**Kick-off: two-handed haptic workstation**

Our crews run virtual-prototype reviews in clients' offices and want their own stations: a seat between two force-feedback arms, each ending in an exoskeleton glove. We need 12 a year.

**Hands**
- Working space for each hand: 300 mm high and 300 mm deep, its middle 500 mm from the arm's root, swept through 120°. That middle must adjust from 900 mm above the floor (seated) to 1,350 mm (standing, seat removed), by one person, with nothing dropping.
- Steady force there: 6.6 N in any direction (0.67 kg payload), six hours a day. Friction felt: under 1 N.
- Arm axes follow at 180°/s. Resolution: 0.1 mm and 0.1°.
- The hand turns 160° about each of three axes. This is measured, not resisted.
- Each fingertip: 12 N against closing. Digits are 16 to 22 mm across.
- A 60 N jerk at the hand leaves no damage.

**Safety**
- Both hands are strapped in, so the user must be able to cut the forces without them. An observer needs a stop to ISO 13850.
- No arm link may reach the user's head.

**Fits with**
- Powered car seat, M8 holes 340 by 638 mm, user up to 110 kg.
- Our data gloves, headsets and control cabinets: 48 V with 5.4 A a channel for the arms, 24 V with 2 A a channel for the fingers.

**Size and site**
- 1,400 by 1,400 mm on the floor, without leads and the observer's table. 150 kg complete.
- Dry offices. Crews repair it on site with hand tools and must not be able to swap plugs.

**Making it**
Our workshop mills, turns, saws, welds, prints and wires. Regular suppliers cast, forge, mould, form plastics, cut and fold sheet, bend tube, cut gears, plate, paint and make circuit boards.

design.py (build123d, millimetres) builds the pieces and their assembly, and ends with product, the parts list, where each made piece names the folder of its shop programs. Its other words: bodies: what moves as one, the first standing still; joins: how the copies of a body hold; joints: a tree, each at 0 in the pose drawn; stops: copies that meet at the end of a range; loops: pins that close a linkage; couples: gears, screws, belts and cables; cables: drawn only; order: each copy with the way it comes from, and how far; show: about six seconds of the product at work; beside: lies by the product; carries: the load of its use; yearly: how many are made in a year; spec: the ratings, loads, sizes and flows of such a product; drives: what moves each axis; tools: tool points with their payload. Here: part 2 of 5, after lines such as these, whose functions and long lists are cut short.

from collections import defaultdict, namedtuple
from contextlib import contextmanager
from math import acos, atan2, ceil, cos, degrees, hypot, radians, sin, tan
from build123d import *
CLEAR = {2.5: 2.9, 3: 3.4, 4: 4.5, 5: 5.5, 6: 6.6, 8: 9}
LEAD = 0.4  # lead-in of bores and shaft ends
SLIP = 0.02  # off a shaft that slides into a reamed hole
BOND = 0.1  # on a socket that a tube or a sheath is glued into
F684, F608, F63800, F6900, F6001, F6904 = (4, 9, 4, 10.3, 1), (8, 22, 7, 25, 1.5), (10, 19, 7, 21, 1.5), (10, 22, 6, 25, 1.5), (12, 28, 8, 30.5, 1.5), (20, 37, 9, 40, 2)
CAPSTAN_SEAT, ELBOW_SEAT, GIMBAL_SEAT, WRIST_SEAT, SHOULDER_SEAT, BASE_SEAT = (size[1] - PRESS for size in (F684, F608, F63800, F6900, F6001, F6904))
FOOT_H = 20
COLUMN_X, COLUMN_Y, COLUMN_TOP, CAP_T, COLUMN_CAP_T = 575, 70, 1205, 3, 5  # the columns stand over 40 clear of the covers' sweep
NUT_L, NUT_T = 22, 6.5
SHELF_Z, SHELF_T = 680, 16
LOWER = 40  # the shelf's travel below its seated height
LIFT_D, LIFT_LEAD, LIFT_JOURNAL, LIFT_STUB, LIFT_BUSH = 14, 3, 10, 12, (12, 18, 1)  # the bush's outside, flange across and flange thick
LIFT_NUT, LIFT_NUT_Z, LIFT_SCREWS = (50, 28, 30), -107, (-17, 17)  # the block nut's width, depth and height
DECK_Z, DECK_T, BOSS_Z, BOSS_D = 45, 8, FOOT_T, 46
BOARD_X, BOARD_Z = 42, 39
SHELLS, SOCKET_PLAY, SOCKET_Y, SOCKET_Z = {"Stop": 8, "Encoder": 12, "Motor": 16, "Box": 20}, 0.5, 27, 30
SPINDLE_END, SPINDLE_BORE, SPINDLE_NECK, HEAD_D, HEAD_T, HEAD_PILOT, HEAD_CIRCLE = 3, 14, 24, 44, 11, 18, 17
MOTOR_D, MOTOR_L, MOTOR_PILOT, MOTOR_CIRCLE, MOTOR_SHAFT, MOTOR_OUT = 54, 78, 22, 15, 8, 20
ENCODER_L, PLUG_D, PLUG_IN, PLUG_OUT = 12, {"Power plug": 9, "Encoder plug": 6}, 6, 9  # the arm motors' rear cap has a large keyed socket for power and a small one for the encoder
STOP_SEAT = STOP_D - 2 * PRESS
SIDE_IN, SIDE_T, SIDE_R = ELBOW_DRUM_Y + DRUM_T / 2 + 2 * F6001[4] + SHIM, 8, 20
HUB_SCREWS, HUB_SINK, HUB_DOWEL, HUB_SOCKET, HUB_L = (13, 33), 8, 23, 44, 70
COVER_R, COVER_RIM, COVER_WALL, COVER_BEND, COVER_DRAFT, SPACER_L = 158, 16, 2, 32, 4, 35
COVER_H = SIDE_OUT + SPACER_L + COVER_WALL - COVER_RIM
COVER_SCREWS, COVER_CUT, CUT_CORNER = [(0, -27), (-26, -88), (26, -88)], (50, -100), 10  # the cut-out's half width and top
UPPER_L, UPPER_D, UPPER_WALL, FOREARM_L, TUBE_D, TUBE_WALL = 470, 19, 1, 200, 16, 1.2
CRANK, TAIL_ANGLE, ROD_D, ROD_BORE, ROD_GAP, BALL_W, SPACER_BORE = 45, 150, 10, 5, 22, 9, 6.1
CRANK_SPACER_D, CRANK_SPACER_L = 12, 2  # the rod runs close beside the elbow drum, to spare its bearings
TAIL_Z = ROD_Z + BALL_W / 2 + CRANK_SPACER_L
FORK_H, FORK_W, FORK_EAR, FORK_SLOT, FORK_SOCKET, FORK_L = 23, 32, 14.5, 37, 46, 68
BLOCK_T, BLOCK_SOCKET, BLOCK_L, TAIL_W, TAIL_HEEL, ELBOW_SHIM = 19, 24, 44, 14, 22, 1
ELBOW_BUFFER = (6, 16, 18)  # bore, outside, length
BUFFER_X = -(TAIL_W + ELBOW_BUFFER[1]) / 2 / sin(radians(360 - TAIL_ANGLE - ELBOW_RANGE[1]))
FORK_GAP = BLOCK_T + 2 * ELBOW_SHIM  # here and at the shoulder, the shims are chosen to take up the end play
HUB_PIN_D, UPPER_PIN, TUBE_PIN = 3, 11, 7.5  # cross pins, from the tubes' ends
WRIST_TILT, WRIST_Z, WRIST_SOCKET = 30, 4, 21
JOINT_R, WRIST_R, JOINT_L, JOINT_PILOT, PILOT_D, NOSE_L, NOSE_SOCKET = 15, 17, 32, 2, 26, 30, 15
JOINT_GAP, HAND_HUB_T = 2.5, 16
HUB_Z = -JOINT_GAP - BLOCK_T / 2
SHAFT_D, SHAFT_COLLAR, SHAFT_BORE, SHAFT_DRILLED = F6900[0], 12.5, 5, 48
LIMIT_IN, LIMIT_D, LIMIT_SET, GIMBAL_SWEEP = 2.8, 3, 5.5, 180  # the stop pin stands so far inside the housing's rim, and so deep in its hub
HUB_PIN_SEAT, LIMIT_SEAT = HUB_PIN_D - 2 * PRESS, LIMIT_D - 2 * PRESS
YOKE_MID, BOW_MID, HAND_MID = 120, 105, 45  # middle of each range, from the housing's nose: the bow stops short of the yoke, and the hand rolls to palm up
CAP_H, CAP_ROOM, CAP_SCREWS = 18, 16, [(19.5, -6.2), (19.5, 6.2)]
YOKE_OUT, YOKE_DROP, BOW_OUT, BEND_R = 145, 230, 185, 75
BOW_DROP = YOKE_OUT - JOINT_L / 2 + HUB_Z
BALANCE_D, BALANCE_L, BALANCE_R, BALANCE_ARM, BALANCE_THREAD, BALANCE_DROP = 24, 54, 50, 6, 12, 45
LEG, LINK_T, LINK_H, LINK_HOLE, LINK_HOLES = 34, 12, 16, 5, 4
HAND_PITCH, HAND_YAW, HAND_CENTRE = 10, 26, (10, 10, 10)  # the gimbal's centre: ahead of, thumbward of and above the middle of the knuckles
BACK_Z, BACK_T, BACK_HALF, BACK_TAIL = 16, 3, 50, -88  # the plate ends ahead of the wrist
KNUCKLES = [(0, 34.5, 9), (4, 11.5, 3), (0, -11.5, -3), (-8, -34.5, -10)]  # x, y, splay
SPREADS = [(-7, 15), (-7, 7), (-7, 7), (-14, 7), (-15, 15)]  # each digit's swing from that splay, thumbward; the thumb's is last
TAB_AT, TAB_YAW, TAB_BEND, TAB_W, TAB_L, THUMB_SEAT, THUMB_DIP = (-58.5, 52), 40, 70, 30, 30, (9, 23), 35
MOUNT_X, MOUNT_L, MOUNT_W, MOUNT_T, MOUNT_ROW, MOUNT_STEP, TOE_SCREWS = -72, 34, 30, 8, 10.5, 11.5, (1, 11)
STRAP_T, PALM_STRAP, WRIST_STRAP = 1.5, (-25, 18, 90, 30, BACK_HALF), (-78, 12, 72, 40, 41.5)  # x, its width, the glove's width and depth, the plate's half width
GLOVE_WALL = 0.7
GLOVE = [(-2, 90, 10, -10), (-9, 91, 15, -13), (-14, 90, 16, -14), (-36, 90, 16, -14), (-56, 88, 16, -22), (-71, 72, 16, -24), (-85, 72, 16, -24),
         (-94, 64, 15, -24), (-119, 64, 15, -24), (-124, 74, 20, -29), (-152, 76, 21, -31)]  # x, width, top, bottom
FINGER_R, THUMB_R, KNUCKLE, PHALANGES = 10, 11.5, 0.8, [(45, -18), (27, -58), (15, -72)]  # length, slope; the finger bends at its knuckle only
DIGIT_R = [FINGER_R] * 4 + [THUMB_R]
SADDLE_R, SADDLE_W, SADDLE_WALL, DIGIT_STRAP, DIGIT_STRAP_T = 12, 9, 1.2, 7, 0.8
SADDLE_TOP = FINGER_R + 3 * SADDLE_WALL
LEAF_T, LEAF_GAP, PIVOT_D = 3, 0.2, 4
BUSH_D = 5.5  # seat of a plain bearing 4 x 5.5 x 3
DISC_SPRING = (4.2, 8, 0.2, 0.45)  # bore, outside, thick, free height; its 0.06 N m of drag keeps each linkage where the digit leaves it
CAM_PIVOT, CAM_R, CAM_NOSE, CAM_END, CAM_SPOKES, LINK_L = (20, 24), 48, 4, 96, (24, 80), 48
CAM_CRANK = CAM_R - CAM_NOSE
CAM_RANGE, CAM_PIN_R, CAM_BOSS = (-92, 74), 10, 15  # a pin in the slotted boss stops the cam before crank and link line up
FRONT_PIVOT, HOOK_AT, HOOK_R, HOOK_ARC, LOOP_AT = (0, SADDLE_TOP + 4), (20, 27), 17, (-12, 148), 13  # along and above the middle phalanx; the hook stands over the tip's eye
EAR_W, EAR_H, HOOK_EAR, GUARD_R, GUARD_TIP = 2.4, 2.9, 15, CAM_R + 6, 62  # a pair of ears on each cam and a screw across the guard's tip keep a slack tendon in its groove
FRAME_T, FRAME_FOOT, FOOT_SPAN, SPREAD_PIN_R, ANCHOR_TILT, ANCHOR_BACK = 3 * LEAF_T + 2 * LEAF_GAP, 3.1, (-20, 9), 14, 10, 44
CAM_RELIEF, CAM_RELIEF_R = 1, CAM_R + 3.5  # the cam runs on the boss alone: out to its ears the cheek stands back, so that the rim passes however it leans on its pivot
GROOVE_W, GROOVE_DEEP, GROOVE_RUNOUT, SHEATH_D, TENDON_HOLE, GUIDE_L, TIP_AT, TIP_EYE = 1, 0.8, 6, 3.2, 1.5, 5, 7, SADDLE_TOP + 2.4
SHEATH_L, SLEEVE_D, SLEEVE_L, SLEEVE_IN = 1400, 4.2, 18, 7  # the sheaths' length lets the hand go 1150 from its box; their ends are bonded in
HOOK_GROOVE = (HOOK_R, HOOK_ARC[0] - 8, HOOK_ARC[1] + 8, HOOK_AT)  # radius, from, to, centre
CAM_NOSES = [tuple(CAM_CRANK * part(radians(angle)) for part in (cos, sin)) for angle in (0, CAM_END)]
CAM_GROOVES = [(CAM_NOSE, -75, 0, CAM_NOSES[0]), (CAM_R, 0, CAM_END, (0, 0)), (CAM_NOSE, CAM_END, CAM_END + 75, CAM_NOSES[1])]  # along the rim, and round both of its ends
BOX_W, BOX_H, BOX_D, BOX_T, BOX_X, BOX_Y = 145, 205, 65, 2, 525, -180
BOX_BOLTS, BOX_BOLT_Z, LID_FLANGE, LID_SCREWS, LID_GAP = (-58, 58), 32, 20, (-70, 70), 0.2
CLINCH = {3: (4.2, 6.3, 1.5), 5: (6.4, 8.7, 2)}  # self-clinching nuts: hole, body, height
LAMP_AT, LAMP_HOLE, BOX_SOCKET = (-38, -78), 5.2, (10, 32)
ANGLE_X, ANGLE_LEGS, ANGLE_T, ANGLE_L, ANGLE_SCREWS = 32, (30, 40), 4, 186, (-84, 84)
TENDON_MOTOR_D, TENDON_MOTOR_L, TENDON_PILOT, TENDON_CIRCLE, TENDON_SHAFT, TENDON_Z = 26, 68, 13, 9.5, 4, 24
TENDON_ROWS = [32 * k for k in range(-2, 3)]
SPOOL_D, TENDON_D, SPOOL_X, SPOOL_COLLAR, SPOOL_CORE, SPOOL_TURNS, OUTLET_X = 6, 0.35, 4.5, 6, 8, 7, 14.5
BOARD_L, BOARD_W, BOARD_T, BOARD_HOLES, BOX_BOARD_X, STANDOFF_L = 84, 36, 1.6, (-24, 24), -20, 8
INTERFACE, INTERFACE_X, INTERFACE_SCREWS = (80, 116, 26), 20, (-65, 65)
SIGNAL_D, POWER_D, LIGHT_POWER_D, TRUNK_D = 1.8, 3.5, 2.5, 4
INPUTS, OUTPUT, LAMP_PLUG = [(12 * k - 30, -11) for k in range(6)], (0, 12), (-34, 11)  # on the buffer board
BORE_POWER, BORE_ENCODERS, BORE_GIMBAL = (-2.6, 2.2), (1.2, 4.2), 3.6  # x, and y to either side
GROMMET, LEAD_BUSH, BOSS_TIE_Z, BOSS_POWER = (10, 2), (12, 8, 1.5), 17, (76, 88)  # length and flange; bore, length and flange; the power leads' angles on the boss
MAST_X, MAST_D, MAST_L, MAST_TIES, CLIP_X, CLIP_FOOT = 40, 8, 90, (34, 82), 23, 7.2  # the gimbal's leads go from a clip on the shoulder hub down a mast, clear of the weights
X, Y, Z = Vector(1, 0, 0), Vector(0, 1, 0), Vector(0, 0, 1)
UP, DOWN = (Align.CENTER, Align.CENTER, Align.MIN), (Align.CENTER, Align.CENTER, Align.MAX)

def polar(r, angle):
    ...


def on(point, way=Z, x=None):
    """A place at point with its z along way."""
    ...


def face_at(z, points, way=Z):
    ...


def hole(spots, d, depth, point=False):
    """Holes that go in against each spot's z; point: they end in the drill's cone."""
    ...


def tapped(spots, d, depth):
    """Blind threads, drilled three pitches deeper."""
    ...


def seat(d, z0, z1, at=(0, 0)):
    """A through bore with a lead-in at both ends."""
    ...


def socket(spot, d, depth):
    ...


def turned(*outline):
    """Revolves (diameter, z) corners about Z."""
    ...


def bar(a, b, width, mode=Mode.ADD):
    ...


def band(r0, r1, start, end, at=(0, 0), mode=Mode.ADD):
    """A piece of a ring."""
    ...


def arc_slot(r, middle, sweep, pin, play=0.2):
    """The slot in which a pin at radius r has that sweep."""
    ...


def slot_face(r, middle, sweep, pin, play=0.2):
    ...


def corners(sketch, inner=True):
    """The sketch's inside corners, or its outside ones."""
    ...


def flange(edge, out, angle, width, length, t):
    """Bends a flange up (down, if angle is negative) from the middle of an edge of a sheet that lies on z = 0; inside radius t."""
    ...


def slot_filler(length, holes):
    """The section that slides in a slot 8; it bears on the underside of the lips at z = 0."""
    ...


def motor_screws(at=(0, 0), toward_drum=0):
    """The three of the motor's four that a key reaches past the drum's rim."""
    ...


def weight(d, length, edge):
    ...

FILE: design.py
def dome(inset, below=0):
    """The cover's outer form, or the form that lies inset inside it; below carries the skirt on past the rim."""
    slope, r = tan(radians(COVER_DRAFT)), COVER_R - inset / cos(radians(COVER_DRAFT))
    with BuildSketch(Plane.XZ) as half:
        Polygon((0, -below), (r + below * slope, -below), (r - (COVER_H - inset) * slope, COVER_H - inset), (0, COVER_H - inset), align=None)
        fillet(half.vertices().group_by(Axis.Y)[-1].sort_by(Axis.X)[-1], COVER_BEND - inset)
    return half.sketch


def make_drive_cover():
    with BuildPart() as part:
        revolve(dome(0), Axis.Z)
        revolve(dome(COVER_WALL), Axis.Z, mode=Mode.SUBTRACT)
        with BuildSketch():
            with Locations((0, COVER_CUT[1])):
                RectangleRounded(2 * COVER_CUT[0], COVER_R, CUT_CORNER, align=(Align.CENTER, Align.MAX))
        extrude(amount=COVER_H, mode=Mode.SUBTRACT)
        hole(face_at(COVER_H, COVER_SCREWS), CLEAR[4], COVER_WALL)
    return part.part


UPPER_TUBE_L, FOREARM_TUBE_L, ROD_L = UPPER_L - HUB_SOCKET - FORK_SOCKET, FOREARM_L - BLOCK_SOCKET - WRIST_SOCKET, UPPER_L - 2 * ROD_GAP


def pinned_tube(d, wall, length, pin, from_end):
    Cylinder(d / 2, length, align=UP)
    hole([on((0, 0, length))], d - 2 * wall, length)
    hole([on((0, d / 2, z), Y) for z in (from_end, length - from_end)], pin, d)


def make_upper_tube():
    with BuildPart() as part:
        pinned_tube(UPPER_D, UPPER_WALL, UPPER_TUBE_L, 3, UPPER_PIN)
    return part.part


def make_forearm_tube():
    with BuildPart() as part:
        pinned_tube(TUBE_D, TUBE_WALL, FOREARM_TUBE_L, 2, TUBE_PIN)
    return part.part


def make_elbow_rod():
    with BuildPart() as part:
        Cylinder(ROD_D / 2, ROD_L, align=UP)
        hole([on((0, 0, ROD_L))], ROD_BORE, ROD_L)
        hole([on((0, 0, ROD_L)), on((0, 0, 0), -Z)], 6, 17)
    return part.part


def make_elbow_fork():
    half = FORK_W / 2
    with BuildPart() as part:
        with BuildSketch() as side:
            Circle(FORK_EAR)
            Rectangle(FORK_L, FORK_H, align=(Align.MAX, Align.CENTER))
            fillet(corners(side), 4.5)
        extrude(amount=half, both=True)
        with BuildSketch(Plane.XZ):
            Polygon((-FORK_L, -FORK_H / 2), (-FORK_SOCKET, -half), (FORK_H, -half), (FORK_H, half), (-FORK_SOCKET, half), (-FORK_L, FORK_H / 2), align=None)
            with Locations((-FORK_SLOT, 0)):
                RectangleRounded(2 * FORK_L, FORK_GAP, 4.5, align=(Align.MIN, Align.CENTER), mode=Mode.SUBTRACT)
        extrude(amount=FORK_H, both=True, mode=Mode.INTERSECT)
        seat(ELBOW_SEAT, -half, half)
        hole(face_at(half, [(BUFFER_X, 0)]), ELBOW_BUFFER[0], FORK_W)
        socket(on((-FORK_L, 0, 0), -X), UPPER_D, FORK_L - FORK_SOCKET)
        hole([on((-FORK_SOCKET - UPPER_PIN, FORK_H / 2, 0), Y)], 3, FORK_H)
    return part.part


def make_elbow_block():
    top, tail = BLOCK_T / 2, polar(CRANK, TAIL_ANGLE)
    with BuildPart() as part:
        with BuildSketch() as side:
            Circle(12.5)
            Rectangle(BLOCK_L, BLOCK_T, align=(Align.MIN, Align.CENTER))
            bar(polar(-TAIL_HEEL, TAIL_ANGLE), tail, TAIL_W)  # the heel is the folding stop
            fillet(corners(side), 3.5)
        extrude(amount=top, both=True)
        with Locations(Pos(0, 0, TAIL_Z) * Rot(0, 0, TAIL_ANGLE) * Pos(17, 0)):
            Box(CRANK, 30, BLOCK_T, align=(Align.MIN, Align.CENTER, Align.MAX), mode=Mode.SUBTRACT)  # room for the rod end
        seat(STOP_SEAT, -top, top)
        hole(face_at(top, [tail]), 6, BLOCK_T)
        socket(on((BLOCK_L, 0, 0), X), TUBE_D, BLOCK_L - BLOCK_SOCKET)
        hole([on((BLOCK_SOCKET + TUBE_PIN, 0, top))], 2, BLOCK_T)
    return part.part


CLIPS = {8: (6, 12, 0.7), 10: (7, 14, 0.9)}  # DIN 6799 for each shaft: groove, outside, thick; the groove is 0.05 wider


def make_elbow_pin():
    d, half = F608[0], FORK_W / 2 + F608[4]
    groove, wide = CLIPS[d][0], CLIPS[d][2] + 0.05
    with BuildPart() as part:
        turned((0, -half - 2.5), (d - 2 * LEAD, -half - 2.5), (d, LEAD - half - 2.5), (d, -half - wide), (groove, -half - wide), (groove, -half), (d, -half),
               (d, half), (12, half), (12, half + 1.5), (11, half + 2), (0, half + 2))
    return part.part


def make_crank_spacer():
    with BuildPart() as part:
        weight(CRANK_SPACER_D, CRANK_SPACER_L, 0.3)
        hole([on((0, 0, CRANK_SPACER_L))], SPACER_BORE, CRANK_SPACER_L)
    return part.part


# ---------------------------------------------------------------- Gimbal

def keyhole(r, nose, width=BLOCK_T, tail=None):
    with BuildSketch() as plan:
        Circle(r)
        Rectangle(nose, width, align=(Align.MIN, Align.CENTER))
        if tail is not None:
            bar((0, 0), tail, 14)
        fillet(corners(plan), 5.5)
    return plan.sketch


def joint_barrel(r, bore, nose):
    """What the three gimbal housings share: the bore, the cap's pilot and screws, and the stop slot."""
    extrude(keyhole(r, nose), JOINT_L)
    with Locations((0, 0, JOINT_L)):
        Cylinder((PILOT_D - BOND) / 2, JOINT_PILOT, align=UP)
    seat(bore, 0, JOINT_L + JOINT_PILOT)
    tapped(face_at(JOINT_L, CAP_SCREWS), 2.5, 6)
    extrude(slot_face(r - LIMIT_IN, 180, GIMBAL_SWEEP, LIMIT_D), 3, dir=Z, mode=Mode.SUBTRACT)


def tube_socket(z):
    socket(on((NOSE_L, 0, z), X), TUBE_D, NOSE_L - NOSE_SOCKET)
    hole([on((NOSE_SOCKET + TUBE_PIN, JOINT_R, z), Y)], 2, 2 * JOINT_R)


def make_gimbal_housing():
    with BuildPart() as part:
        joint_barrel(JOINT_R, GIMBAL_SEAT, NOSE_L)
        tube_socket(JOINT_L / 2)
    return part.part


WRIST_AXIS = Vector(cos(radians(WRIST_TILT)), 0, sin(radians(WRIST_TILT)))


def make_wrist_housing():
    mouth = WRIST_SOCKET + NOSE_L - NOSE_SOCKET
    middle, across = Vector(0, WRIST_Z) + polar(mouth, WRIST_TILT), polar(1, WRIST_TILT + 90)
    with BuildPart() as part:
        joint_barrel(WRIST_R, WRIST_SEAT, mouth + 4)
        with BuildSketch(Plane.XZ):
            Polygon((-mouth, 0), (WRIST_R + 1, 0), middle - across * BLOCK_T / 2, middle + across * BLOCK_T, (-mouth, 2 * JOINT_L), align=None)
        extrude(amount=JOINT_L, both=True, mode=Mode.INTERSECT)
        socket(on(Z * WRIST_Z + WRIST_AXIS * mouth, WRIST_AXIS), TUBE_D, mouth - WRIST_SOCKET)
        hole([on(Z * WRIST_Z + WRIST_AXIS * (WRIST_SOCKET + TUBE_PIN) + Y * JOINT_R, Y)], 2, 2 * JOINT_R)
    return part.part


def hub_bore(r, thick, middle, hands=(-1, 1)):
    """The shaft's bore and cross pin, and a hole for the stop pin of each hand that the hub serves."""
    seat(SHAFT_D, -JOINT_GAP - thick, -JOINT_GAP)
    hole([on((0, r, HUB_Z), Y)], HUB_PIN_SEAT, 2 * r)
    hole(face_at(-JOINT_GAP, [polar(r - LIMIT_IN, s * (180 - middle)) for s in hands]), LIMIT_SEAT, LIMIT_SET + 0.6, point=True)


def make_yoke_hub():
    with BuildPart() as part:
        extrude(Pos(0, 0, HUB_Z) * keyhole(WRIST_R, NOSE_L), BLOCK_T / 2, both=True)
        hub_bore(WRIST_R, BLOCK_T, YOKE_MID)
        tube_socket(HUB_Z)
    return part.part


BALANCE_Z = HUB_Z - BLOCK_T / 2 + BALANCE_ARM


def balance_at(hand):
    """The weight hangs opposite the bow, and lower."""
    return polar(BALANCE_R, 180 - hand * BALANCE_DROP)


def bow_hub(hand):
    with BuildPart() as part:
        extrude(Pos(0, 0, HUB_Z) * keyhole(JOINT_R, NOSE_L, tail=balance_at(hand)), BLOCK_T / 2, both=True)
        with Locations(Rot(0, 0, -hand * BALANCE_DROP) * Pos(-JOINT_R - 4, 0, BALANCE_Z)):
            Box(BALANCE_R, 2 * JOINT_R, BLOCK_T, align=(Align.MAX, Align.CENTER, Align.MIN), mode=Mode.SUBTRACT)
        hub_bore(JOINT_R, BLOCK_T, BOW_MID, [hand])
        tube_socket(HUB_Z)
        hole(face_at(BALANCE_Z, [balance_at(hand)]), CLEAR[5], BALANCE_ARM)
    return part.part


def make_right_bow_hub():
    return bow_hub(1)


def make_left_bow_hub():
    return bow_hub(-1)


LEG_SCREWS = (LEG - 4, LEG + 4)


def make_hand_hub():
    with BuildPart() as part:
        extrude(Pos(0, 0, -JOINT_GAP) * keyhole(JOINT_R, LEG + LINK_H / 2, LINK_T), -HAND_HUB_T)
        hub_bore(JOINT_R, HAND_HUB_T, HAND_MID)
        hole(face_at(-JOINT_GAP, [(x, 0) for x in LEG_SCREWS]), CLEAR[3], HAND_HUB_T)
        hole(face_at(-JOINT_GAP, [(x, 0) for x in LEG_SCREWS]), 6, 6)
    return part.part


CLIP_Z = JOINT_L + JOINT_PILOT + F6900[4]


def make_gimbal_shaft():
    """Drilled hollow, to spare the hand its weight."""
    d, stub, start, end, ring = SHAFT_D, SHAFT_D - SLIP, -JOINT_GAP - HAND_HUB_T, JOINT_L + CAP_ROOM - 2, -F6900[4]
    groove, behind, step = CLIPS[d][0], CLIP_Z + CLIPS[d][2] + 0.05, CLIP_Z + 2.4
    with BuildPart() as part:
        turned((0, start), (stub - 2 * LEAD, start), (stub, start + LEAD), (stub, -JOINT_GAP), (SHAFT_COLLAR, -JOINT_GAP), (SHAFT_COLLAR, ring), (d, ring),
               (d, CLIP_Z), (groove, CLIP_Z), (groove, behind), (d, behind), (d, step - LEAD), (d - 2 * LEAD, step), (6, step), (6, end - LEAD), (6 - 2 * LEAD, end), (0, end))
        hole([on((0, 0, start), -Z)], SHAFT_BORE, SHAFT_DRILLED, point=True)
        hole([on((0, d / 2, HUB_Z), Y)], HUB_PIN_D, d)
    return part.part


def make_encoder_cap():
    with BuildPart() as part:
        with BuildSketch():
            bar((0, 0), (JOINT_R, 0), 2 * JOINT_R)
        extrude(amount=CAP_H)
        with BuildSketch() as room:
            Circle(PILOT_D / 2)
            Rectangle(3 * JOINT_R, 6.5, align=(Align.MIN, Align.CENTER))  # way for the encoder's plug
        extrude(amount=CAP_ROOM, mode=Mode.SUBTRACT)
        hole([on((0, 0, CAP_H))], 7, CAP_H)
        hole(face_at(CAP_H, CAP_SCREWS), CLEAR[2.5], CAP_H)
        hole(face_at(CAP_H, CAP_SCREWS), 5, 3)
    return part.part


def bent_tube(out, drop):
    """A quarter bend from a hub's socket to the next housing's."""
    with BuildPart() as part:
        with BuildLine() as path:
            FilletPolyline((NOSE_SOCKET, 0, 0), (out, 0, 0), (out, 0, NOSE_SOCKET - drop), radius=BEND_R)
        with BuildSketch(Plane.YZ.offset(NOSE_SOCKET)):
            Circle(TUBE_D / 2)
            Circle(TUBE_D / 2 - TUBE_WALL, mode=Mode.SUBTRACT)
        sweep(path=path.line)
        hole([on((NOSE_SOCKET + TUBE_PIN, TUBE_D / 2, 0), Y), on((out, TUBE_D / 2, NOSE_SOCKET + TUBE_PIN - drop), Y)], 2, TUBE_D)
    return part.part


def make_yoke_tube():
    return bent_tube(YOKE_OUT, YOKE_DROP)


def make_bow_tube():
    return bent_tube(BOW_OUT, BOW_DROP)


def make_gimbal_weight():
    with BuildPart() as part:
        weight(BALANCE_D, BALANCE_L, 0.8)
        tapped([on((0, 0, 0), -Z), on((0, 0, BALANCE_L))], 5, BALANCE_THREAD)  # the outer thread takes trim washers
    return part.part


HAND_REACH = BOW_OUT - JOINT_L / 2 - JOINT_GAP - HAND_HUB_T
MOUNT_TOP, TOE_T = BACK_Z + BACK_T + MOUNT_T - HAND_CENTRE[2], 7


def make_hand_link():
    """From the hand hub's leg down to the block on the backplate; the origin is the gimbal's centre, and x lies level with the hand."""
    along, across = polar(1, -HAND_PITCH), polar(1, 90 - HAND_PITCH)
    root = along * -HAND_REACH + across * LEG
    low, high, heel, toe = root - across * LINK_H / 2, root + across * LINK_H / 2, MOUNT_X - MOUNT_L / 2, MOUNT_X + MOUNT_L / 2
    with BuildPart() as part:
        with BuildSketch() as side:
            Polygon(low, low + along * 14, (heel, MOUNT_TOP + 12), (heel, MOUNT_TOP), (toe, MOUNT_TOP), (toe, MOUNT_TOP + TOE_T), (heel + 12, MOUNT_TOP + TOE_T),
                    (heel + 12, MOUNT_TOP + 19), high + along * 18, high, align=None)
            fillet(corners(side), 2.2)
        extrude(amount=LINK_T / 2, both=True)
        knee, neck = root + along * 16, Vector(heel + 6, MOUNT_TOP + 15.5)
        hole(face_at(LINK_T / 2, [knee + (neck - knee) * (k + 1) / (LINK_HOLES + 1) for k in range(LINK_HOLES)]), LINK_HOLE, LINK_T)
        tapped([on(along * -HAND_REACH + across * x, -along) for x in LEG_SCREWS], 3, 11)
        hole([on((MOUNT_X + x, MOUNT_TOP + TOE_T, 0), Y) for x in TOE_SCREWS], CLEAR[3], TOE_T)
    return part.part


# ---------------------------------------------------------------- Hand

MOUNT_SCREWS = [(-MOUNT_STEP, -MOUNT_ROW), (MOUNT_STEP, MOUNT_ROW)]


def make_mounting_block():
    with BuildPart() as part:
        with BuildSketch():
            RectangleRounded(MOUNT_L, MOUNT_W, 3)
        extrude(amount=MOUNT_T)
        hole(face_at(MOUNT_T, [(x, 0) for x in TOE_SCREWS]), 3, MOUNT_T)
        hole(face_at(MOUNT_T, MOUNT_SCREWS), CLEAR[3], MOUNT_T)
        hole(face_at(MOUNT_T, MOUNT_SCREWS), 6, 3)
        hole(face_at(MOUNT_T, [(0, -MOUNT_ROW), (0, MOUNT_ROW)]), 3.5, MOUNT_T)  # #6-32 for a tracker
        hole(face_at(MOUNT_T, [(x, -y) for x, y in MOUNT_SCREWS]), 2.85, MOUNT_T)  # #4-40 for a tracker
    return part.part


def mount_place(hand):
    """The link's level frame on a right (1) or left (-1) hand."""
    return Pos(HAND_CENTRE[0], hand * HAND_CENTRE[1], HAND_CENTRE[2]) * Rot(0, 0, hand * HAND_YAW)


def finger_places(hand):
    """Each knuckle on a right (1) or left (-1) hand: x along the digit, z out of its back. The thumb's frame stands on the backplate's tab."""
    line, out = polar(1, TAB_YAW), polar(1, TAB_YAW + 90)
    bend = radians(TAB_BEND)
    normal, down = out * sin(bend) + Z * cos(bend), out * cos(bend) - Z * sin(bend)
    along = line * cos(radians(THUMB_DIP)) + down * sin(radians(THUMB_DIP))
    pivot = Vector(*TAB_AT, BACK_Z - BACK_T) + normal * 2 * BACK_T + line * THUMB_SEAT[0] + down * THUMB_SEAT[1]
    knuckle = pivot - normal * (BACK_Z + BACK_T)
    flip = lambda v: Vector(v.X, hand * v.Y, v.Z)
    return [Pos(x, hand * y) * Rot(0, 0, hand * splay) for x, y, splay in KNUCKLES] + [on(flip(knuckle), flip(normal), flip(along))]


def thumb_tab(hand):
    """The middle of the tab's edge, its way out, and its bend."""
    return (TAB_AT[0], hand * TAB_AT[1]), polar(1, hand * (TAB_YAW + 90)), -TAB_BEND


def backplate(hand):
    line, out = polar(1, TAB_YAW), polar(1, TAB_YAW + 90)
    fore, aft, tail = Vector(TAB_AT) + line * TAB_W / 2, Vector(TAB_AT) - line * TAB_W / 2, WRIST_STRAP[-1]
    front = [(-8, -BACK_HALF), (6, -14), (10, 11.5), (6, 38), (-4, BACK_HALF)]
    outline = [*front, (-39, BACK_HALF), fore - out * 10, fore, aft, aft - out * (aft.Y - tail) / out.Y, (BACK_TAIL, tail), (BACK_TAIL, -tail), (-70, -tail), (-64, -BACK_HALF)]
    with BuildPart() as part:
        with BuildSketch() as plan:
            Polygon(*[(Vector(p).X, hand * Vector(p).Y) for p in outline][::hand], align=None)
            fillet([v for v in plan.vertices() if (Vector(v.X, hand * v.Y) - Vector(TAB_AT)).length > TAB_W * 0.8], 2)
            for x, strap_w, width, *_ in (PALM_STRAP, WRIST_STRAP):
                with Locations(*[(x, s * (width + STRAP_T) / 2 - s * 0.5) for s in (-1, 1)]):
                    SlotCenterToCenter(strap_w, STRAP_T + 1.5, mode=Mode.SUBTRACT)
        extrude(amount=BACK_T, dir=Z)
        flange(*thumb_tab(hand), TAB_W, TAB_L, BACK_T)
        lift = Pos(0, 0, -BACK_Z)
        for place, (low, high) in zip(finger_places(hand), SPREADS):
            top = lift * place * Pos(0, 0, BACK_Z + BACK_T)  # the cam frame swivels here, over the knuckle
            hole([top], 3, BACK_T)
            extrude(top * slot_face(SPREAD_PIN_R, 180 + hand * (low + high) / 2, high - low, LIMIT_D, 0.3), -BACK_T, dir=Plane(top).z_dir, mode=Mode.SUBTRACT)
        hole([lift * mount_place(hand) * Pos(MOUNT_X + x, y, MOUNT_TOP - MOUNT_T) for x, y in MOUNT_SCREWS], 3, BACK_T)
    return part.part


def make_right_backplate():
    return backplate(1)


def make_left_backplate():
    return backplate(-1)


FRAME_BACK, ANCHOR_L = -FRAME_T / 2, 13
SHEATH_SEAT = Rot(0, 0, -ANCHOR_TILT) * on((-ANCHOR_BACK, CAM_R - GROOVE_DEEP + TENDON_D / 2, 0), -X)


def make_cam_frame():
    """Swivels on the backplate, and carries the sector cam's pivot (the origin) and the sheath's end."""
    sole, (heel, toe), swivel = BACK_Z + BACK_T - CAM_PIVOT[1], (x - CAM_PIVOT[0] for x in FOOT_SPAN), -CAM_PIVOT[0]
    guard, strut = GUARD_R, swivel - 10
    with BuildPart() as part:
        with BuildSketch(Plane.XY.offset(FRAME_BACK)) as blocks:
            with Locations((heel, sole)):
                Rectangle(toe - heel, FRAME_FOOT, align=(Align.MIN, Align.MIN))
            with Locations(Rot(0, 0, -ANCHOR_TILT) * Pos(-ANCHOR_BACK, CAM_R - 0.5)):
                Rectangle(ANCHOR_L, 8, align=(Align.MIN, Align.CENTER))
        extrude(amount=FRAME_T)
        with BuildSketch(Plane.XY.offset(FRAME_BACK)) as cheek:
            Circle(CAM_BOSS)
            with Locations((0, sole)):
                Rectangle(3 * CAM_BOSS, CAM_BOSS, align=(Align.CENTER, Align.MAX), mode=Mode.SUBTRACT)
            band(guard - 4, guard + 4, GUARD_TIP, 124)
            with Locations(polar(guard, GUARD_TIP)):
                Circle(4)
            bar((0, 0), polar(guard, GUARD_TIP), 5.5)
            with Locations((strut, sole)):
                Rectangle(5.5, guard + 2, align=(Align.CENTER, Align.MIN))
            add(blocks.sketch_local.faces().sort_by(Axis.Y)[-1])
            fillet(max(corners(cheek), key=lambda v: v.Y), 1.4)
            arc_slot(CAM_PIN_R, CAM_SPOKES[1] + sum(CAM_RANGE) / 2, CAM_RANGE[1] - CAM_RANGE[0], LIMIT_D)
        extrude(amount=LEAF_T)
        with BuildSketch(Plane.XY.offset(FRAME_BACK + LEAF_T)):
            Circle(CAM_RELIEF_R)
            Circle(CAM_BOSS, mode=Mode.SUBTRACT)
            Rectangle(2 * guard, guard, align=(Align.CENTER, Align.MAX), mode=Mode.SUBTRACT)
        extrude(amount=-CAM_RELIEF, mode=Mode.SUBTRACT)
        hole(face_at(FRAME_BACK + LEAF_T, [(0, 0), polar(guard, GUARD_TIP)]), 3, LEAF_T)
        hole([on((swivel, sole, 0), -Y)], BUSH_D, FRAME_FOOT)
        hole([on((swivel - SPREAD_PIN_R, sole, 0), -Y)], LIMIT_SEAT, FRAME_FOOT)
        hole([SHEATH_SEAT], SLEEVE_D + BOND, SLEEVE_IN, point=True)
        hole([SHEATH_SEAT], TENDON_HOLE, ANCHOR_L)
    return part.part


def tendon_groove(r, start, end, at):
    with BuildSketch() as ring:
        band(r - GROOVE_DEEP, r + EAR_H + 1, start, end, at)
    extrude(ring.sketch, GROOVE_W / 2, both=True, mode=Mode.SUBTRACT)


def ear(r, angle, at=(0, 0)):
    bar(*(Vector(at) + polar(r + out, angle) for out in (-EAR_W, EAR_H - EAR_W / 2)), EAR_W)


def make_sector_cam():
    with BuildPart() as part:
        with BuildSketch() as side:
            Circle(5)
            band(CAM_R - 5.5, CAM_R, 0, CAM_END)
            with Locations(*CAM_NOSES):
                Circle(CAM_NOSE)
            for angle, width in zip(CAM_SPOKES, (4.8, 6)):
                bar((0, 0), polar(CAM_CRANK, angle), width)
            ear(CAM_R, CAM_SPOKES[0])
            fillet(corners(side), 1.4)
        extrude(amount=LEAF_T / 2, both=True)
        for groove in CAM_GROOVES:
            tendon_groove(*groove)
        with Locations(*[Vector(nose) + polar(CAM_NOSE - GROOVE_DEEP + GROOVE_RUNOUT, end) for nose, end in zip(CAM_NOSES, (CAM_GROOVES[0][1], CAM_GROOVES[-1][2]))]):
            Cylinder(GROOVE_RUNOUT, GROOVE_W, mode=Mode.SUBTRACT)
        hole([on((0, 0, LEAF_T / 2))], BUSH_D, LEAF_T)
        hole([on((CAM_CRANK, 0, LEAF_T / 2))], 3, LEAF_T)
        hole(face_at(LEAF_T / 2, [polar(CAM_PIN_R, CAM_SPOKES[1])]), LIMIT_SEAT, LEAF_T)
    return part.part


def make_finger_link():
    knees = [(0, 0), (10, -4), (LINK_L - 13, 8), (LINK_L, 0)]  # the front knee clears the finger's middle joint in a fist
    with BuildPart() as part:
        with BuildSketch():
            for a, b in zip(knees, knees[1:]):
                bar(a, b, 5.5)
            with Locations(knees[0], knees[-1]):
                Circle(4.5)
        extrude(amount=LEAF_T)
        hole(face_at(LEAF_T, [knees[0], knees[-1]]), BUSH_D, LEAF_T)
    return part.part

def make_front_cam():
    """Rides on the middle phalanx, which lies along x."""
    toe, rim = (LOOP_AT + 8, FRONT_PIVOT[1]), 4.5
    ends = [Vector(HOOK_AT) + polar(HOOK_R - rim / 2, angle) for angle in HOOK_ARC]
    with BuildPart() as part:
        with BuildSketch() as side:
            bar(FRONT_PIVOT, toe, 8)
            bar(toe, ends[0], rim)
            band(HOOK_R - rim, HOOK_R, *HOOK_ARC, HOOK_AT)
            ear(HOOK_R, HOOK_EAR, HOOK_AT)
            fillet(corners(side), 1.4)
        extrude(amount=LEAF_T / 2, both=True)
        tendon_groove(*HOOK_GROOVE)
        hole(face_at(LEAF_T / 2, [FRONT_PIVOT, (LOOP_AT, FRONT_PIVOT[1])]), 3, LEAF_T)
    return part.part


def saddle(x, length):
    """Lies on the back of a digit that runs along x, with a tunnel across it for the strap."""
    with BuildSketch(Plane.YZ.offset(x)) as end:
        Rectangle(SADDLE_TOP, SADDLE_W, align=(Align.MIN, Align.CENTER))
        with Locations((FINGER_R - SADDLE_R, 0)):
            Circle(SADDLE_R, mode=Mode.SUBTRACT)
    extrude(end.sketch, length / 2, both=True)
    with Locations((x, FINGER_R + SADDLE_WALL)):
        Box(DIGIT_STRAP + 0.6, SADDLE_WALL, SADDLE_W, align=(Align.CENTER, Align.MIN, Align.CENTER), mode=Mode.SUBTRACT)


def make_finger_loop():
    length = 12
    with BuildPart() as part:
        saddle(LOOP_AT, length)
        with Locations((LOOP_AT, SADDLE_TOP, -LEAF_T)):
            Box(length, 9, LEAF_T, align=(Align.CENTER, Align.MIN, Align.CENTER))
        with BuildSketch(Plane.XY.offset(-LEAF_T / 2)):
            bar((LOOP_AT - 2, FRONT_PIVOT[1]), (LOOP_AT + 2, FRONT_PIVOT[1]), CLEAR[3])  # slides to suit the finger
        extrude(amount=-LEAF_T, mode=Mode.SUBTRACT)
    return part.part


def make_tip_ring():
    with BuildPart() as part:
        saddle(0, 10)
        with BuildSketch():
            with Locations((0, TIP_EYE)):
                Circle(2.5)
                Rectangle(5, TIP_EYE - SADDLE_TOP, align=(Align.CENTER, Align.MAX))
                Circle(1, mode=Mode.SUBTRACT)  # the tendon is knotted through this eye
        extrude(amount=LEAF_T / 2, both=True)
    return part.part


# ---------------------------------------------------------------- Actuator box

OUTLETS = [(ANGLE_X + OUTLET_X, y + (SPOOL_D + TENDON_D) / 2) for y in TENDON_ROWS]
LID_SCREW_Z, LID_HALF = BOX_D - 13, BOX_W / 2 - BOX_T - LID_GAP
TRAY_W, TRAY_H = BOX_W - 4 * BOX_T, BOX_H - 4 * BOX_T
TRAY_WALLS = [((0, s * TRAY_H / 2), Y * s, 90) for s in (-1, 1)] + [((s * TRAY_W / 2, 0), X * s, 90) for s in (-1, 1)]
LID_WALLS = [((s * (LID_HALF - 2 * BOX_T), 0), X * s, 90) for s in (-1, 1)]


def make_box_tray():
    with BuildPart() as part:
        Box(TRAY_W, TRAY_H, BOX_T, align=UP)
        for wall, width in zip(TRAY_WALLS, (TRAY_W, TRAY_W, TRAY_H, TRAY_H)):
            flange(*wall, width, BOX_D - 2 * BOX_T, BOX_T)
        hole([on((s * BOX_W / 2, y, LID_SCREW_Z), X * s) for s in (-1, 1) for y in LID_SCREWS], CLEAR[3], BOX_T)
        hole(face_at(BOX_T, OUTLETS), 5, BOX_T)
        hole(face_at(BOX_T, [(ANGLE_X + OUTLET_X, y) for y in ANGLE_SCREWS]), CLEAR[4], BOX_T)
        hole(face_at(BOX_T, [LAMP_AT]), LAMP_HOLE, BOX_T)
        hole([on((x, -BOX_H / 2, BOX_BOLT_Z), -Y) for x in BOX_BOLTS], CLINCH[5][0], BOX_T)
        hole([on((BOX_SOCKET[0], BOX_H / 2, BOX_SOCKET[1]), Y)], SHELLS["Box"] + SOCKET_PLAY, BOX_T)
    return part.part


def make_box_lid():
    height = BOX_H - 2 * (BOX_T + LID_GAP)
    with BuildPart() as part:
        Box(2 * LID_HALF - 4 * BOX_T, height, BOX_T, align=UP)
        for wall in LID_WALLS:
            flange(*wall, height, LID_FLANGE - 2 * BOX_T, BOX_T)
        hole([on((s * LID_HALF, y, BOX_D - LID_SCREW_Z), X * s) for s in (-1, 1) for y in LID_SCREWS], CLINCH[3][0], BOX_T)
        hole(face_at(BOX_T, [(BOX_BOARD_X, y) for y in BOARD_HOLES] + [(INTERFACE_X, y) for y in INTERFACE_SCREWS]), CLINCH[3][0], BOX_T)  # for clinch standoffs and nuts
    return part.part


def make_motor_angle():
    """Stock angle along y: one leg carries the five motors, the other their sheaths' adjusters."""
    with BuildPart() as part:
        Box(ANGLE_LEGS[0], ANGLE_L, ANGLE_T, align=(Align.MIN, Align.CENTER, Align.MIN))
        Box(ANGLE_T, ANGLE_L, ANGLE_LEGS[1], align=(Align.MIN, Align.CENTER, Align.MIN))
        hole([on((0, y, TENDON_Z), -X) for y in TENDON_ROWS], TENDON_PILOT, ANGLE_T)
        hole([on((0, y + s * TENDON_CIRCLE, TENDON_Z), -X) for y in TENDON_ROWS for s in (-1, 1)], CLEAR[3], ANGLE_T)
        hole(face_at(0, [(OUTLET_X, y) for y in (*ANGLE_SCREWS, *(y for _, y in OUTLETS))], -Z), 4, ANGLE_T)
    return part.part


def make_spool():
    cheek = SPOOL_COLLAR + SPOOL_CORE
    with BuildPart() as part:
        turned((0, 0), (12 - 2 * LEAD, 0), (12, LEAD), (12, SPOOL_COLLAR), (SPOOL_D, SPOOL_COLLAR), (SPOOL_D, cheek), (12, cheek), (12, cheek + 1.5 - LEAD), (12 - 2 * LEAD, cheek + 1.5), (0, cheek + 1.5))
        seat(TENDON_SHAFT, 0, cheek + 1.5)
        hole([on((6, 0, SPOOL_COLLAR / 2), X)], 3, 6)
        hole([on((-4.3, 0, cheek + 1.5))], TENDON_HOLE, 1.5)  # the tendon is knotted behind the cheek
    return part.part


def make_buffer_board():
    with BuildPart() as part:
        with BuildSketch():
            Rectangle(BOARD_L, BOARD_W)
            with Locations(*[(x, 0) for x in BOARD_HOLES]):
                Circle(1.6, mode=Mode.SUBTRACT)
        extrude(amount=BOARD_T)
    return part.part


# ---------------------------------------------------------------- Bought parts

def shank(d, length):
    turned((0, -length), (0.77 * d, -length), (d, 0.12 * d - length), (d, 0), (0, 0))


def key_socket(z, across, depth):
    with BuildSketch(Plane.XY.offset(z)) as hexagon:
        RegularPolygon(across / 2, 6, major_radius=False)
    extrude(hexagon.sketch, -depth, mode=Mode.SUBTRACT)


def make_cap_screw(d, length):
    head, key = {2.5: (4.5, 2), 3: (5.5, 2.5), 4: (7, 3), 5: (8.5, 4), 6: (10, 5), 8: (13, 6)}[d]
    with BuildPart() as part:
        shank(d, length)
        turned((0, 0), (head, 0), (head, 0.9 * d), (0.9 * head, d), (0, d))
        key_socket(d, key, 0.55 * d)
    return part.part


def make_button_screw(d, length):
    head, key = {3: (5.7, 2), 4: (7.6, 2.5), 5: (9.5, 3), 6: (10.5, 4), 8: (14, 5)}[d]
    with BuildPart() as part:
        shank(d, length)
        turned((0, 0), (head, 0), (head, 0.08 * d), (0.9 * head, 0.22 * d), (0.44 * head, 0.55 * d), (0, 0.55 * d))
        key_socket(0.55 * d, key * 0.95, 0.33 * d)
    return part.part


def make_wood_screw(d, length):
    with BuildPart() as part:
        turned((0, -length), (0.3, -length), (d, 1.2 * d - length), (d, -d / 2), (2 * d, 0), (0, 0))
        key_socket(0, d * 0.7, 0.4 * d)
    return part.part


def make_set_screw(d, length):
    with BuildPart() as part:
        shank(d, length)
        key_socket(0, d / 2, 0.5 * d)
    return part.part


def make_pivot_screw():
    """Shoulder screw: the shoulder stands on z = 0, the M3 thread lies below it."""
    top = LEAF_T + 2 * LEAF_GAP
    with BuildPart() as part:
        shank(3, LEAF_T)
        turned((0, 0), (PIVOT_D - 0.04, 0), (PIVOT_D - 0.04, top), (6.5, top), (6.5, top + 1.2), (5.7, top + 1.6), (0, top + 1.6))
        key_socket(top + 1.6, 2, 1.4)
    return part.part


def make_thumb_screw():
    with BuildPart() as part:
        shank(3, 2 * LEAF_T)
        turned((0, 0), (7.4, 0), (8, 0.3), (8, 2.7), (7.4, 3), (0, 3))
    return part.part


def make_dowel(d, length):
    with BuildPart() as part:
        weight(d, length, 0.1 * d)
    return part.part


def make_ring(bore, outside, thick):
    with BuildPart() as part:
        turned((bore, 0), (outside, 0), (outside, thick), (bore, thick))
    return part.part


def make_disc_spring():
    """At its free height."""
    bore, outside, thick, high = DISC_SPRING
    with BuildPart() as part:
        turned((bore, high - thick), (outside, 0), (outside, thick), (bore, high))
    return part.part


def hexagon_bar(across, length):
    with BuildSketch() as hexagon:
        RegularPolygon(across / 2, 6, major_radius=False)
    extrude(hexagon.sketch, length)


def make_thin_nut(d, across, thick):
    with BuildPart() as part:
        hexagon_bar(across, thick)
        hole([on((0, 0, thick))], d, thick)
    return part.part


def make_clip(groove, outside, thick):
    with BuildPart() as part:
        with BuildSketch():
            Circle(outside / 2)
            Circle(groove / 2, mode=Mode.SUBTRACT)
            mouth = [(0, groove / 2 - 0.5), (outside / 2 + 1, groove / 2 + 0.2)]
            Polygon(*[(x, -y) for x, y in mouth], *reversed(mouth), align=None, mode=Mode.SUBTRACT)
        extrude(amount=thick)
    return part.part


def make_clinch_nut(d):
    neck, body, height = CLINCH[d]
    with BuildPart() as part:
        turned((d, -0.9), (neck, -0.9), (neck, 0), (body, 0), (body, height), (d, height))
    return part.part


def make_stop_nut(d, across, thick, high):
    """With a nylon insert."""
    with BuildPart() as part:
        hexagon_bar(across, thick)
        turned((0, thick), (0.94 * across, thick), (0.8 * across, high), (0, high))
        hole([on((0, 0, high))], d, high)
    return part.part


# The lead screw's ends, from the middle of its nut
LIFT_TOP = COLUMN_TOP + LIFT_BUSH[2] - (SHELF_Z - SHELF_T + LIFT_NUT_Z)
LIFT_BOTTOM = -LOWER - LIFT_NUT[2] / 2 - 5


def make_lift_screw():
    neck, journal = LIFT_TOP - LIFT_BUSH[2] - COLUMN_CAP_T - 0.3, LIFT_JOURNAL - 0.05
    with BuildPart() as part:
        turned((0, LIFT_BOTTOM), (LIFT_D - 3, LIFT_BOTTOM), (LIFT_D, LIFT_BOTTOM + 1.5), (LIFT_D, neck), (journal, neck), (journal, LIFT_TOP), (8, LIFT_TOP),
               (8, LIFT_TOP + LIFT_STUB - 1), (6, LIFT_TOP + LIFT_STUB), (0, LIFT_TOP + LIFT_STUB))
    return part.part


def make_lift_nut():
    width, depth, height = LIFT_NUT
    with BuildPart() as part:
        Box(width, depth, height)
        hole([on((0, 0, height / 2))], LIFT_D + 0.1, height)
        hole([on((x, depth / 2, 0), Y) for x in LIFT_SCREWS], CLEAR[5], depth)
    return part.part


def make_flanged_bush(bore, outside, length, flange_d, flange_t, mouth):
    """Its flange stands on z = 0."""
    with BuildPart() as part:
        turned((bore, -length), (outside, -length), (outside, 0), (flange_d, 0), (flange_d, flange_t), (bore, flange_t))
        fillet(edges().filter_by(GeomType.CIRCLE).group_by(Axis.Z)[-1].sort_by(SortBy.RADIUS)[0], mouth)
    return part.part


def make_grommet():
    """Drawn 0.3 larger than the bore that squeezes it onto the leads."""
    (length, top), d = GROMMET, SPINDLE_BORE + 0.3
    with BuildPart() as part:
        turned((0, -length), (d - 2, -length), (d, 1 - length), (d, 0), (HEAD_PILOT, 0), (HEAD_PILOT, top), (0, top))
        with BuildSketch(Plane.XY.offset(top)):
            for (x, y), lead in ((BORE_POWER, POWER_D), (BORE_ENCODERS, SIGNAL_D)):
                with Locations((x, y), (x, -y)):
                    Circle(lead / 2)
            bar((BORE_GIMBAL, -SIGNAL_D - 0.1), (BORE_GIMBAL, SIGNAL_D + 0.1), SIGNAL_D)
        extrude(amount=-length - top, mode=Mode.SUBTRACT)
    return part.part


def make_mast():
    with BuildPart() as part:
        weight(MAST_D, MAST_L, 0.5)
        shank(4, 8)
    return part.part


def make_lead_clip():
    """Closed on three leads that run side by side along x."""
    with BuildPart() as part:
        with BuildSketch(Plane.YZ):
            with Locations((0, 0)):
                Rectangle(CLIP_FOOT + 3.5, 2, align=(Align.MAX, Align.MIN))
            with Locations((0, 1 + SIGNAL_D / 2)):
                SlotCenterToCenter(2 * SIGNAL_D + 0.2, SIGNAL_D + 2)
                SlotCenterToCenter(2 * SIGNAL_D + 0.2, SIGNAL_D, mode=Mode.SUBTRACT)
        extrude(amount=4, both=True)
        hole(face_at(2, [(0, -CLIP_FOOT)]), CLEAR[3], 2)
    return part.part


def make_spacer():
    with BuildPart() as part:
        hexagon_bar(7, SPACER_L)
        shank(4, SIDE_T)
        hole([on((0, 0, SPACER_L))], 4, 10)
    return part.part


def make_slot_nut():
    return slot_filler(NUT_L, [0])


def make_levelling_foot():
    with BuildPart() as part:
        shank(8, 11)
        turned((0, 0), (22, 0), (22, 6), (60, 14), (60, FOOT_H), (0, FOOT_H))
    return part.part


def inner_size(size):
    return size[0] + 0.32 * (size[1] - size[0])


def make_outer_ring(size):
    """With its shields and balls; the flange stands on z = 0."""
    _, outside, width, flange_d, flange_t = size
    low, room, land = flange_t - width, inner_size(size) + 0.4, outside - 0.3 * (outside - size[0])
    with BuildPart() as part:
        turned((room, low + 0.3), (land, low + 0.3), (land, low), (outside, low), (outside, 0), (flange_d, 0), (flange_d, flange_t), (land, flange_t), (land, flange_t - 0.3), (room, flange_t - 0.3))
    return part.part


def make_inner_ring(size):
    with BuildPart() as part:
        bore, low, high = size[0], size[4] - size[2], size[4]
        turned((bore, low + 0.2), (bore + 0.4, low), (inner_size(size), low), (inner_size(size), high), (bore + 0.4, high), (bore, high - 0.2))
    return part.part


def make_locknut():
    with BuildPart() as part:
        turned((20, 0), (23.8, 0), (32, 1.5), (32, 6), (20, 6))
        with PolarLocations(16, 4):
            Box(4, 4, 14, mode=Mode.SUBTRACT)
    return part.part


def motor_case(d, length, pilot, shaft, spots):
    turned((0, -length - ENCODER_L), (0.8 * d, -length - ENCODER_L), (0.8 * d, -length), (d - 1, -length), (d, 0.5 - length), (d, -0.5), (d - 1, 0), (pilot - SLIP, 0), (pilot - SLIP, 2),
           (shaft + 0.1, 2), (shaft + 0.1, -20), (0, -20))
    hole(face_at(0, spots), 3, 7)


def motor_shaft(d, out):
    turned((0, -19.9), (d, -19.9), (d, out - 0.3), (d - 0.6, out), (0, out))
    with Locations((d / 2 - 0.5, 0, 3)):
        Box(1, d, out, align=(Align.MIN, Align.CENTER, Align.MIN), mode=Mode.SUBTRACT)


MOTOR_SOCKETS = {piece: on((0, s * 0.4 * MOTOR_D, -MOTOR_L - ENCODER_L / 2), Y * s, Z) for piece, s in (("Power plug", 1), ("Encoder plug", -1))}


def plug_nose(d, length, mode):
    Cylinder(d / 2, length, align=DOWN, mode=mode)
    Box(d / 2 + 0.7, 1.2, length, align=(Align.MIN, Align.CENTER, Align.MAX), mode=mode)  # key


MOTOR_HOLES = [*motor_screws(), (MOTOR_CIRCLE, 0)]


def make_arm_motor():
    with BuildPart() as part:
        motor_case(MOTOR_D, MOTOR_L, MOTOR_PILOT, MOTOR_SHAFT, MOTOR_HOLES)
        for piece, spot in MOTOR_SOCKETS.items():
            with Locations(spot * Pos(0, 0, 0.5)):
                plug_nose(PLUG_D[piece], PLUG_IN + 0.5, Mode.SUBTRACT)
    return part.part


def make_motor_plug(d):
    with BuildPart() as part:
        plug_nose(d, PLUG_IN, Mode.ADD)
        turned((0, 0), (d + 2, 0), (d + 2, PLUG_OUT - 3), (d - 1, PLUG_OUT), (0, PLUG_OUT))
    return part.part


def make_arm_rotor():
    with BuildPart() as part:
        motor_shaft(MOTOR_SHAFT, MOTOR_OUT)
    return part.part


TENDON_SCREWS = [(0, -TENDON_CIRCLE), (0, TENDON_CIRCLE)]


def make_tendon_motor():
    with BuildPart() as part:
        motor_case(TENDON_MOTOR_D, TENDON_MOTOR_L, TENDON_PILOT, TENDON_SHAFT, TENDON_SCREWS)
    return part.part


def make_tendon_rotor():
    with BuildPart() as part:
        motor_shaft(TENDON_SHAFT, 16)
    return part.part


def make_encoder():
    """Kit encoder, stuck to the cap's floor at z = 0, with its plug toward x."""
    with BuildPart() as part:
        turned((12.4, -10.5), (22, -10.5), (22, 0), (7, 0), (7, -1), (12.4, -1))
        with Locations((10, 0, -5)):
            Box(19, 6, 5, align=(Align.MIN, Align.CENTER, Align.CENTER))
    return part.part


def make_code_wheel():
    with BuildPart() as part:
        turned((5.91, -10), (8, -10), (8, -3), (12, -3), (12, -2), (6.04, -2), (6.04, -7), (5.91, -8))
        with Locations(*[Pos(0, 0, -10) * Rot(0, 0, angle) for angle in (0, 90)]):
            Box(12, 0.8, 6, align=UP, mode=Mode.SUBTRACT)  # the hub slides on the shaft, and its four jaws spring onto it
    return part.part


def make_rod_end():
    """Its M6 shank points along x."""
    with BuildPart() as part:
        Cylinder(10, 6.8)
        with Locations(on((9, 0, 0), X)):
            Cylinder(3, 27, align=UP)
        Cylinder(5, BALL_W, mode=Mode.SUBTRACT)
    return part.part


def make_rod_ball():
    with BuildPart() as part:
        turned((6, -BALL_W / 2), (9.8, -BALL_W / 2), (9.8, BALL_W / 2), (6, BALL_W / 2))
    return part.part


def make_socket(d):
    with BuildPart() as part:
        turned((0, -12), (d, -12), (d, 0), (d + 4, 0), (d + 4, 3), (d + 2, 3), (d + 2, 13), (d - 2, 13), (d - 2, 4), (0, 4))
        with Locations((d / 2 - 1, 0, 4)):
            Box(2, 2, 9, align=UP)  # key
    return part.part


PLUG_L = 34


def make_cable_plug(d):
    """For the socket of that size, on whose mouth it stands at z = 0."""
    with BuildPart() as part:
        turned((0, -9), (d - 2, -9), (d - 2, 0), (d + 4, 0), (d + 4, 10), (d + 1, 10), (d + 1, PLUG_L - 12), (d / 2 + 3, PLUG_L), (0, PLUG_L))
        with Locations((d / 2 - 1, 0, 0)):
            Box(2, 2, 9, align=DOWN, mode=Mode.SUBTRACT)  # keyway
    return part.part


def make_flat_plug(width, thick):
    with BuildPart() as part:
        with BuildSketch():
            RectangleRounded(thick, width, 3)
        extrude(amount=PLUG_L)
        Box(thick / 2, width / 2, 6, align=DOWN)
    return part.part


def make_lamp():
    with BuildPart() as part:
        turned((0, 0), (5.8, 0), (5.8, 1), (5, 1), (5, 6.1), (3.5, 7.9), (0, 8.6))
        Box(3, 0.5, 4, align=DOWN)
    return part.part


def taut_loop(circles, grow):
    """The face inside a band drawn tight, anticlockwise, round (centre, radius) circles."""
    rounds = [(Vector(centre), r + grow) for centre, r in circles]
    pairs = list(zip(rounds, rounds[1:] + rounds[:1]))
    leans = [degrees(atan2((b - a).Y, (b - a).X) - acos((ra - rb) / (b - a).length)) for (a, ra), (b, rb) in pairs]
    outline = []
    for ((a, ra), (b, rb)), before, lean in zip(pairs, leans[-1:] + leans, leans):
        outline += [Edge.make_three_point_arc(*(a + polar(ra, before + (lean - before) % 360 * k / 2) for k in range(3))), Edge.make_line(a + polar(ra, lean), b + polar(rb, lean))]
    return Face(Wire(outline))


def make_tie(circles):
    """Its lock lies on the first circle, toward x."""
    (x, y), r = circles[0]
    with BuildPart() as part:
        with BuildSketch():
            add(taut_loop(circles, 0.9))
            add(taut_loop(circles, 0), mode=Mode.SUBTRACT)
        extrude(amount=1.5, both=True)
        with Locations((x + r + 0.5, y, 0)):
            Box(4, 4.5, 4.5, align=(Align.MIN, Align.CENTER, Align.CENTER))
    return part.part


def beside_tube(d):
    """A tube of that size, with three leads side by side on its +y side."""
    return [((0, 0), d / 2), *[((s * (SIGNAL_D + 0.1), (d + SIGNAL_D) / 2 + 0.1), SIGNAL_D / 2 + 0.2) for s in (1, -1)]]


def boss_lead(angle, d):
    return polar((BOSS_D + d) / 2 + 0.1, angle)


def input_angle(k):
    return degrees(atan2(INPUTS[k][0], BOARD_X + INPUTS[k][1]))


# The boss, seen with its back toward x, and the leads that rise on it
ROUND_BOSS = [((0, 0), BOSS_D / 2), *[(boss_lead(180 + angle, d), d / 2 + 0.2) for angle, d in [*[(input_angle(k), SIGNAL_D) for k in (0, 2, 3, 4, 5)], *[(angle, POWER_D) for angle in BOSS_POWER]]]]
BUNDLE_R = TRUNK_D
ROUND_BUNDLE = [(tuple(polar(BUNDLE_R, 60 * k))[:2], TRUNK_D / 2) for k in range(6)]


def make_interface():
    with BuildPart() as part:
        with BuildSketch():
            RectangleRounded(*INTERFACE[:2], 4)
        extrude(amount=INTERFACE[2])
        Box(24, INTERFACE[1] + 26, 3, align=UP)
        hole(face_at(3, [(0, y) for y in INTERFACE_SCREWS]), CLEAR[3], 3)
    return part.part


def palm(wall):
    sections = []
    for k, (x, width, top, bottom) in enumerate(GLOVE):
        with BuildSketch(Plane.YZ.offset(x - wall * (k == 0))) as section:
            with Locations((0, (top + bottom) / 2)):
                SlotOverall(width - 2 * wall, top - bottom - 2 * wall)
        sections.append(section.sketch)
    return sections


def glove(hand):
    root = Vector(-56, hand * 24, -8)
    thumb = finger_places(hand)[-1].position - root
    with BuildPart() as part:
        for wall, mode in ((0, Mode.ADD), (GLOVE_WALL, Mode.SUBTRACT)):
            loft(palm(wall), ruled=True, mode=mode)
            with Locations(on(root, thumb)):
                Cone(14 - wall, THUMB_R - wall, thumb.length, align=UP, mode=mode)  # ball of the thumb
        for place, r in zip(finger_places(hand), DIGIT_R):
            with Locations(on(place.position, X)):
                Sphere(r + KNUCKLE + 0.02, mode=Mode.SUBTRACT)
            with Locations(place * Rot(0, 120, 0)):
                Cylinder(r + 0.5, 16, align=UP, mode=Mode.SUBTRACT)  # where the digit leaves the palm
    return part.part.solids().sort_by(SortBy.VOLUME)[-1]


def make_right_glove():
    return glove(1)


def make_left_glove():
    return glove(-1)


def phalanx(k):
    """The place where the k-th phalanx starts, with x along it."""
    return Pos(sum((polar(*p) for p in PHALANGES[:k]), Vector())) * Rot(0, 0, PHALANGES[min(k, 2)][1])


def make_glove_digit(r):
    with BuildPart() as part:
        with BuildLine() as path:
            FilletPolyline(*[phalanx(k).position for k in range(4)], radius=14)
        for wall, mode in ((0, Mode.ADD), (GLOVE_WALL, Mode.SUBTRACT)):
            with BuildSketch(Plane((0, 0, 0), z_dir=polar(1, PHALANGES[0][1]))):
                Circle(r - wall)
            sweep(path=path.line, mode=mode)
            with Locations(phalanx(3) * Rot(0, 90, 0)):
                Sphere(r - wall, arc_size1=0, align=UP, mode=mode)
            Sphere(r + KNUCKLE - wall, mode=mode)
        hole([on((-r - KNUCKLE, 0, 0), -X)], 12, 5)
    return part.part


def make_digit_strap(r):
    """Drawn tight round a digit of that radius and through its saddle's tunnel."""
    corner = Vector(r + SADDLE_WALL, SADDLE_W / 2)
    touch = polar(r, degrees(atan2(corner.Y, corner.X) + acos(r / corner.length)))
    with BuildPart() as part:
        with BuildSketch(Plane.YZ):
            with BuildLine():
                ThreePointArc(touch, (-r, 0), (touch.X, -touch.Y))
                Polyline((touch.X, -touch.Y), (corner.X, -corner.Y), corner, touch)
            inside = make_face()
            offset(amount=DIGIT_STRAP_T)
            add(inside, mode=Mode.SUBTRACT)
        extrude(amount=DIGIT_STRAP / 2, both=True)
    return part.part


def strap(_, strap_w, width, depth, plate):
    """Goes round the glove, up through the backplate's slots, and folds back on itself; z = 0 is the plate's underside."""
    with BuildPart() as part:
        with BuildSketch(Plane.YZ):
            for grow, mode in ((STRAP_T, Mode.ADD), (0, Mode.SUBTRACT)):
                with Locations((0, -depth / 2)):
                    SlotOverall(width + 2 * grow, depth + 2 * grow, mode=mode)
            with Locations((0, -depth / 2)):
                Rectangle(2 * width, depth, align=(Align.CENTER, Align.MIN), mode=Mode.SUBTRACT)
            for s in (-1, 1):
                fold = [(width / 2, -depth / 2), (width / 2 + STRAP_T, -depth / 2), (width / 2 + STRAP_T, BACK_T), (plate, BACK_T), (plate, -10), (plate + STRAP_T, -10),
                        (plate + STRAP_T, BACK_T + STRAP_T), (width / 2, BACK_T + STRAP_T)]
                Polygon(*[(s * y, z) for y, z in fold][::s], align=None)
        extrude(amount=strap_w / 2, both=True)
    return part.part


def make_palm_strap():
    return strap(*PALM_STRAP)


def make_wrist_strap():
    """Round the heel of the hand, just ahead of the wrist."""
    return strap(*WRIST_STRAP)


def upholstery(plane, rows):
    """Lofts along the plane's z through rows of (z, half width, back, face, bolster)."""
    sections = []
    for z, half, back, front, bolster in rows:
        side = [(0.5 * half, front + 0.15 * bolster), (0.82 * half, front + bolster), (half, (back + 2 * front + bolster) / 3), (0.88 * half, back + 0.12 * (front - back)), (0.5 * half, back)]
        with BuildSketch(plane.offset(z)) as section:
            with BuildLine():
                Spline((0, front), *side, (0, back), *[(-x, y) for x, y in reversed(side)], periodic=True)
            make_face()
        sections.append(section.sketch)
    loft(sections)


SEAT_Z, HEADREST_TOP = 310, 1255


def make_seat():
    upward, forward = Plane(origin=(0, 0, 0), x_dir=-X, z_dir=Z), Plane.XZ
    with BuildPart() as part:
        upholstery(forward, [(150, 215, SEAT_Z + 15, 400, 20), (200, 240, SEAT_Z, 412, 50), (320, 252, SEAT_Z, 420, 80), (450, 254, SEAT_Z, 435, 75), (580, 248, SEAT_Z, 455, 45),
                             (650, 232, SEAT_Z + 12, 452, 22), (685, 200, SEAT_Z + 45, 425, 8)])
        upholstery(upward, [(370, 215, 125, 215, 15), (470, 240, 108, 225, 45), (600, 250, 92, 215, 60), (740, 226, 76, 185, 45), (860, 200, 64, 160, 25), (950, 176, 60, 140, 12), (990, 130, 72, 122, 4)])
        upholstery(upward, [(1100, 68, 92, 135, 2), (1122, 98, 76, 160, 4), (1178, 114, 72, 172, 6), (1230, 100, 76, 158, 4), (HEADREST_TOP, 66, 92, 134, 2)])
        with Locations((-40, -108, 980), (40, -108, 980)):
            Cylinder(5, 130, align=UP)
    return part.part
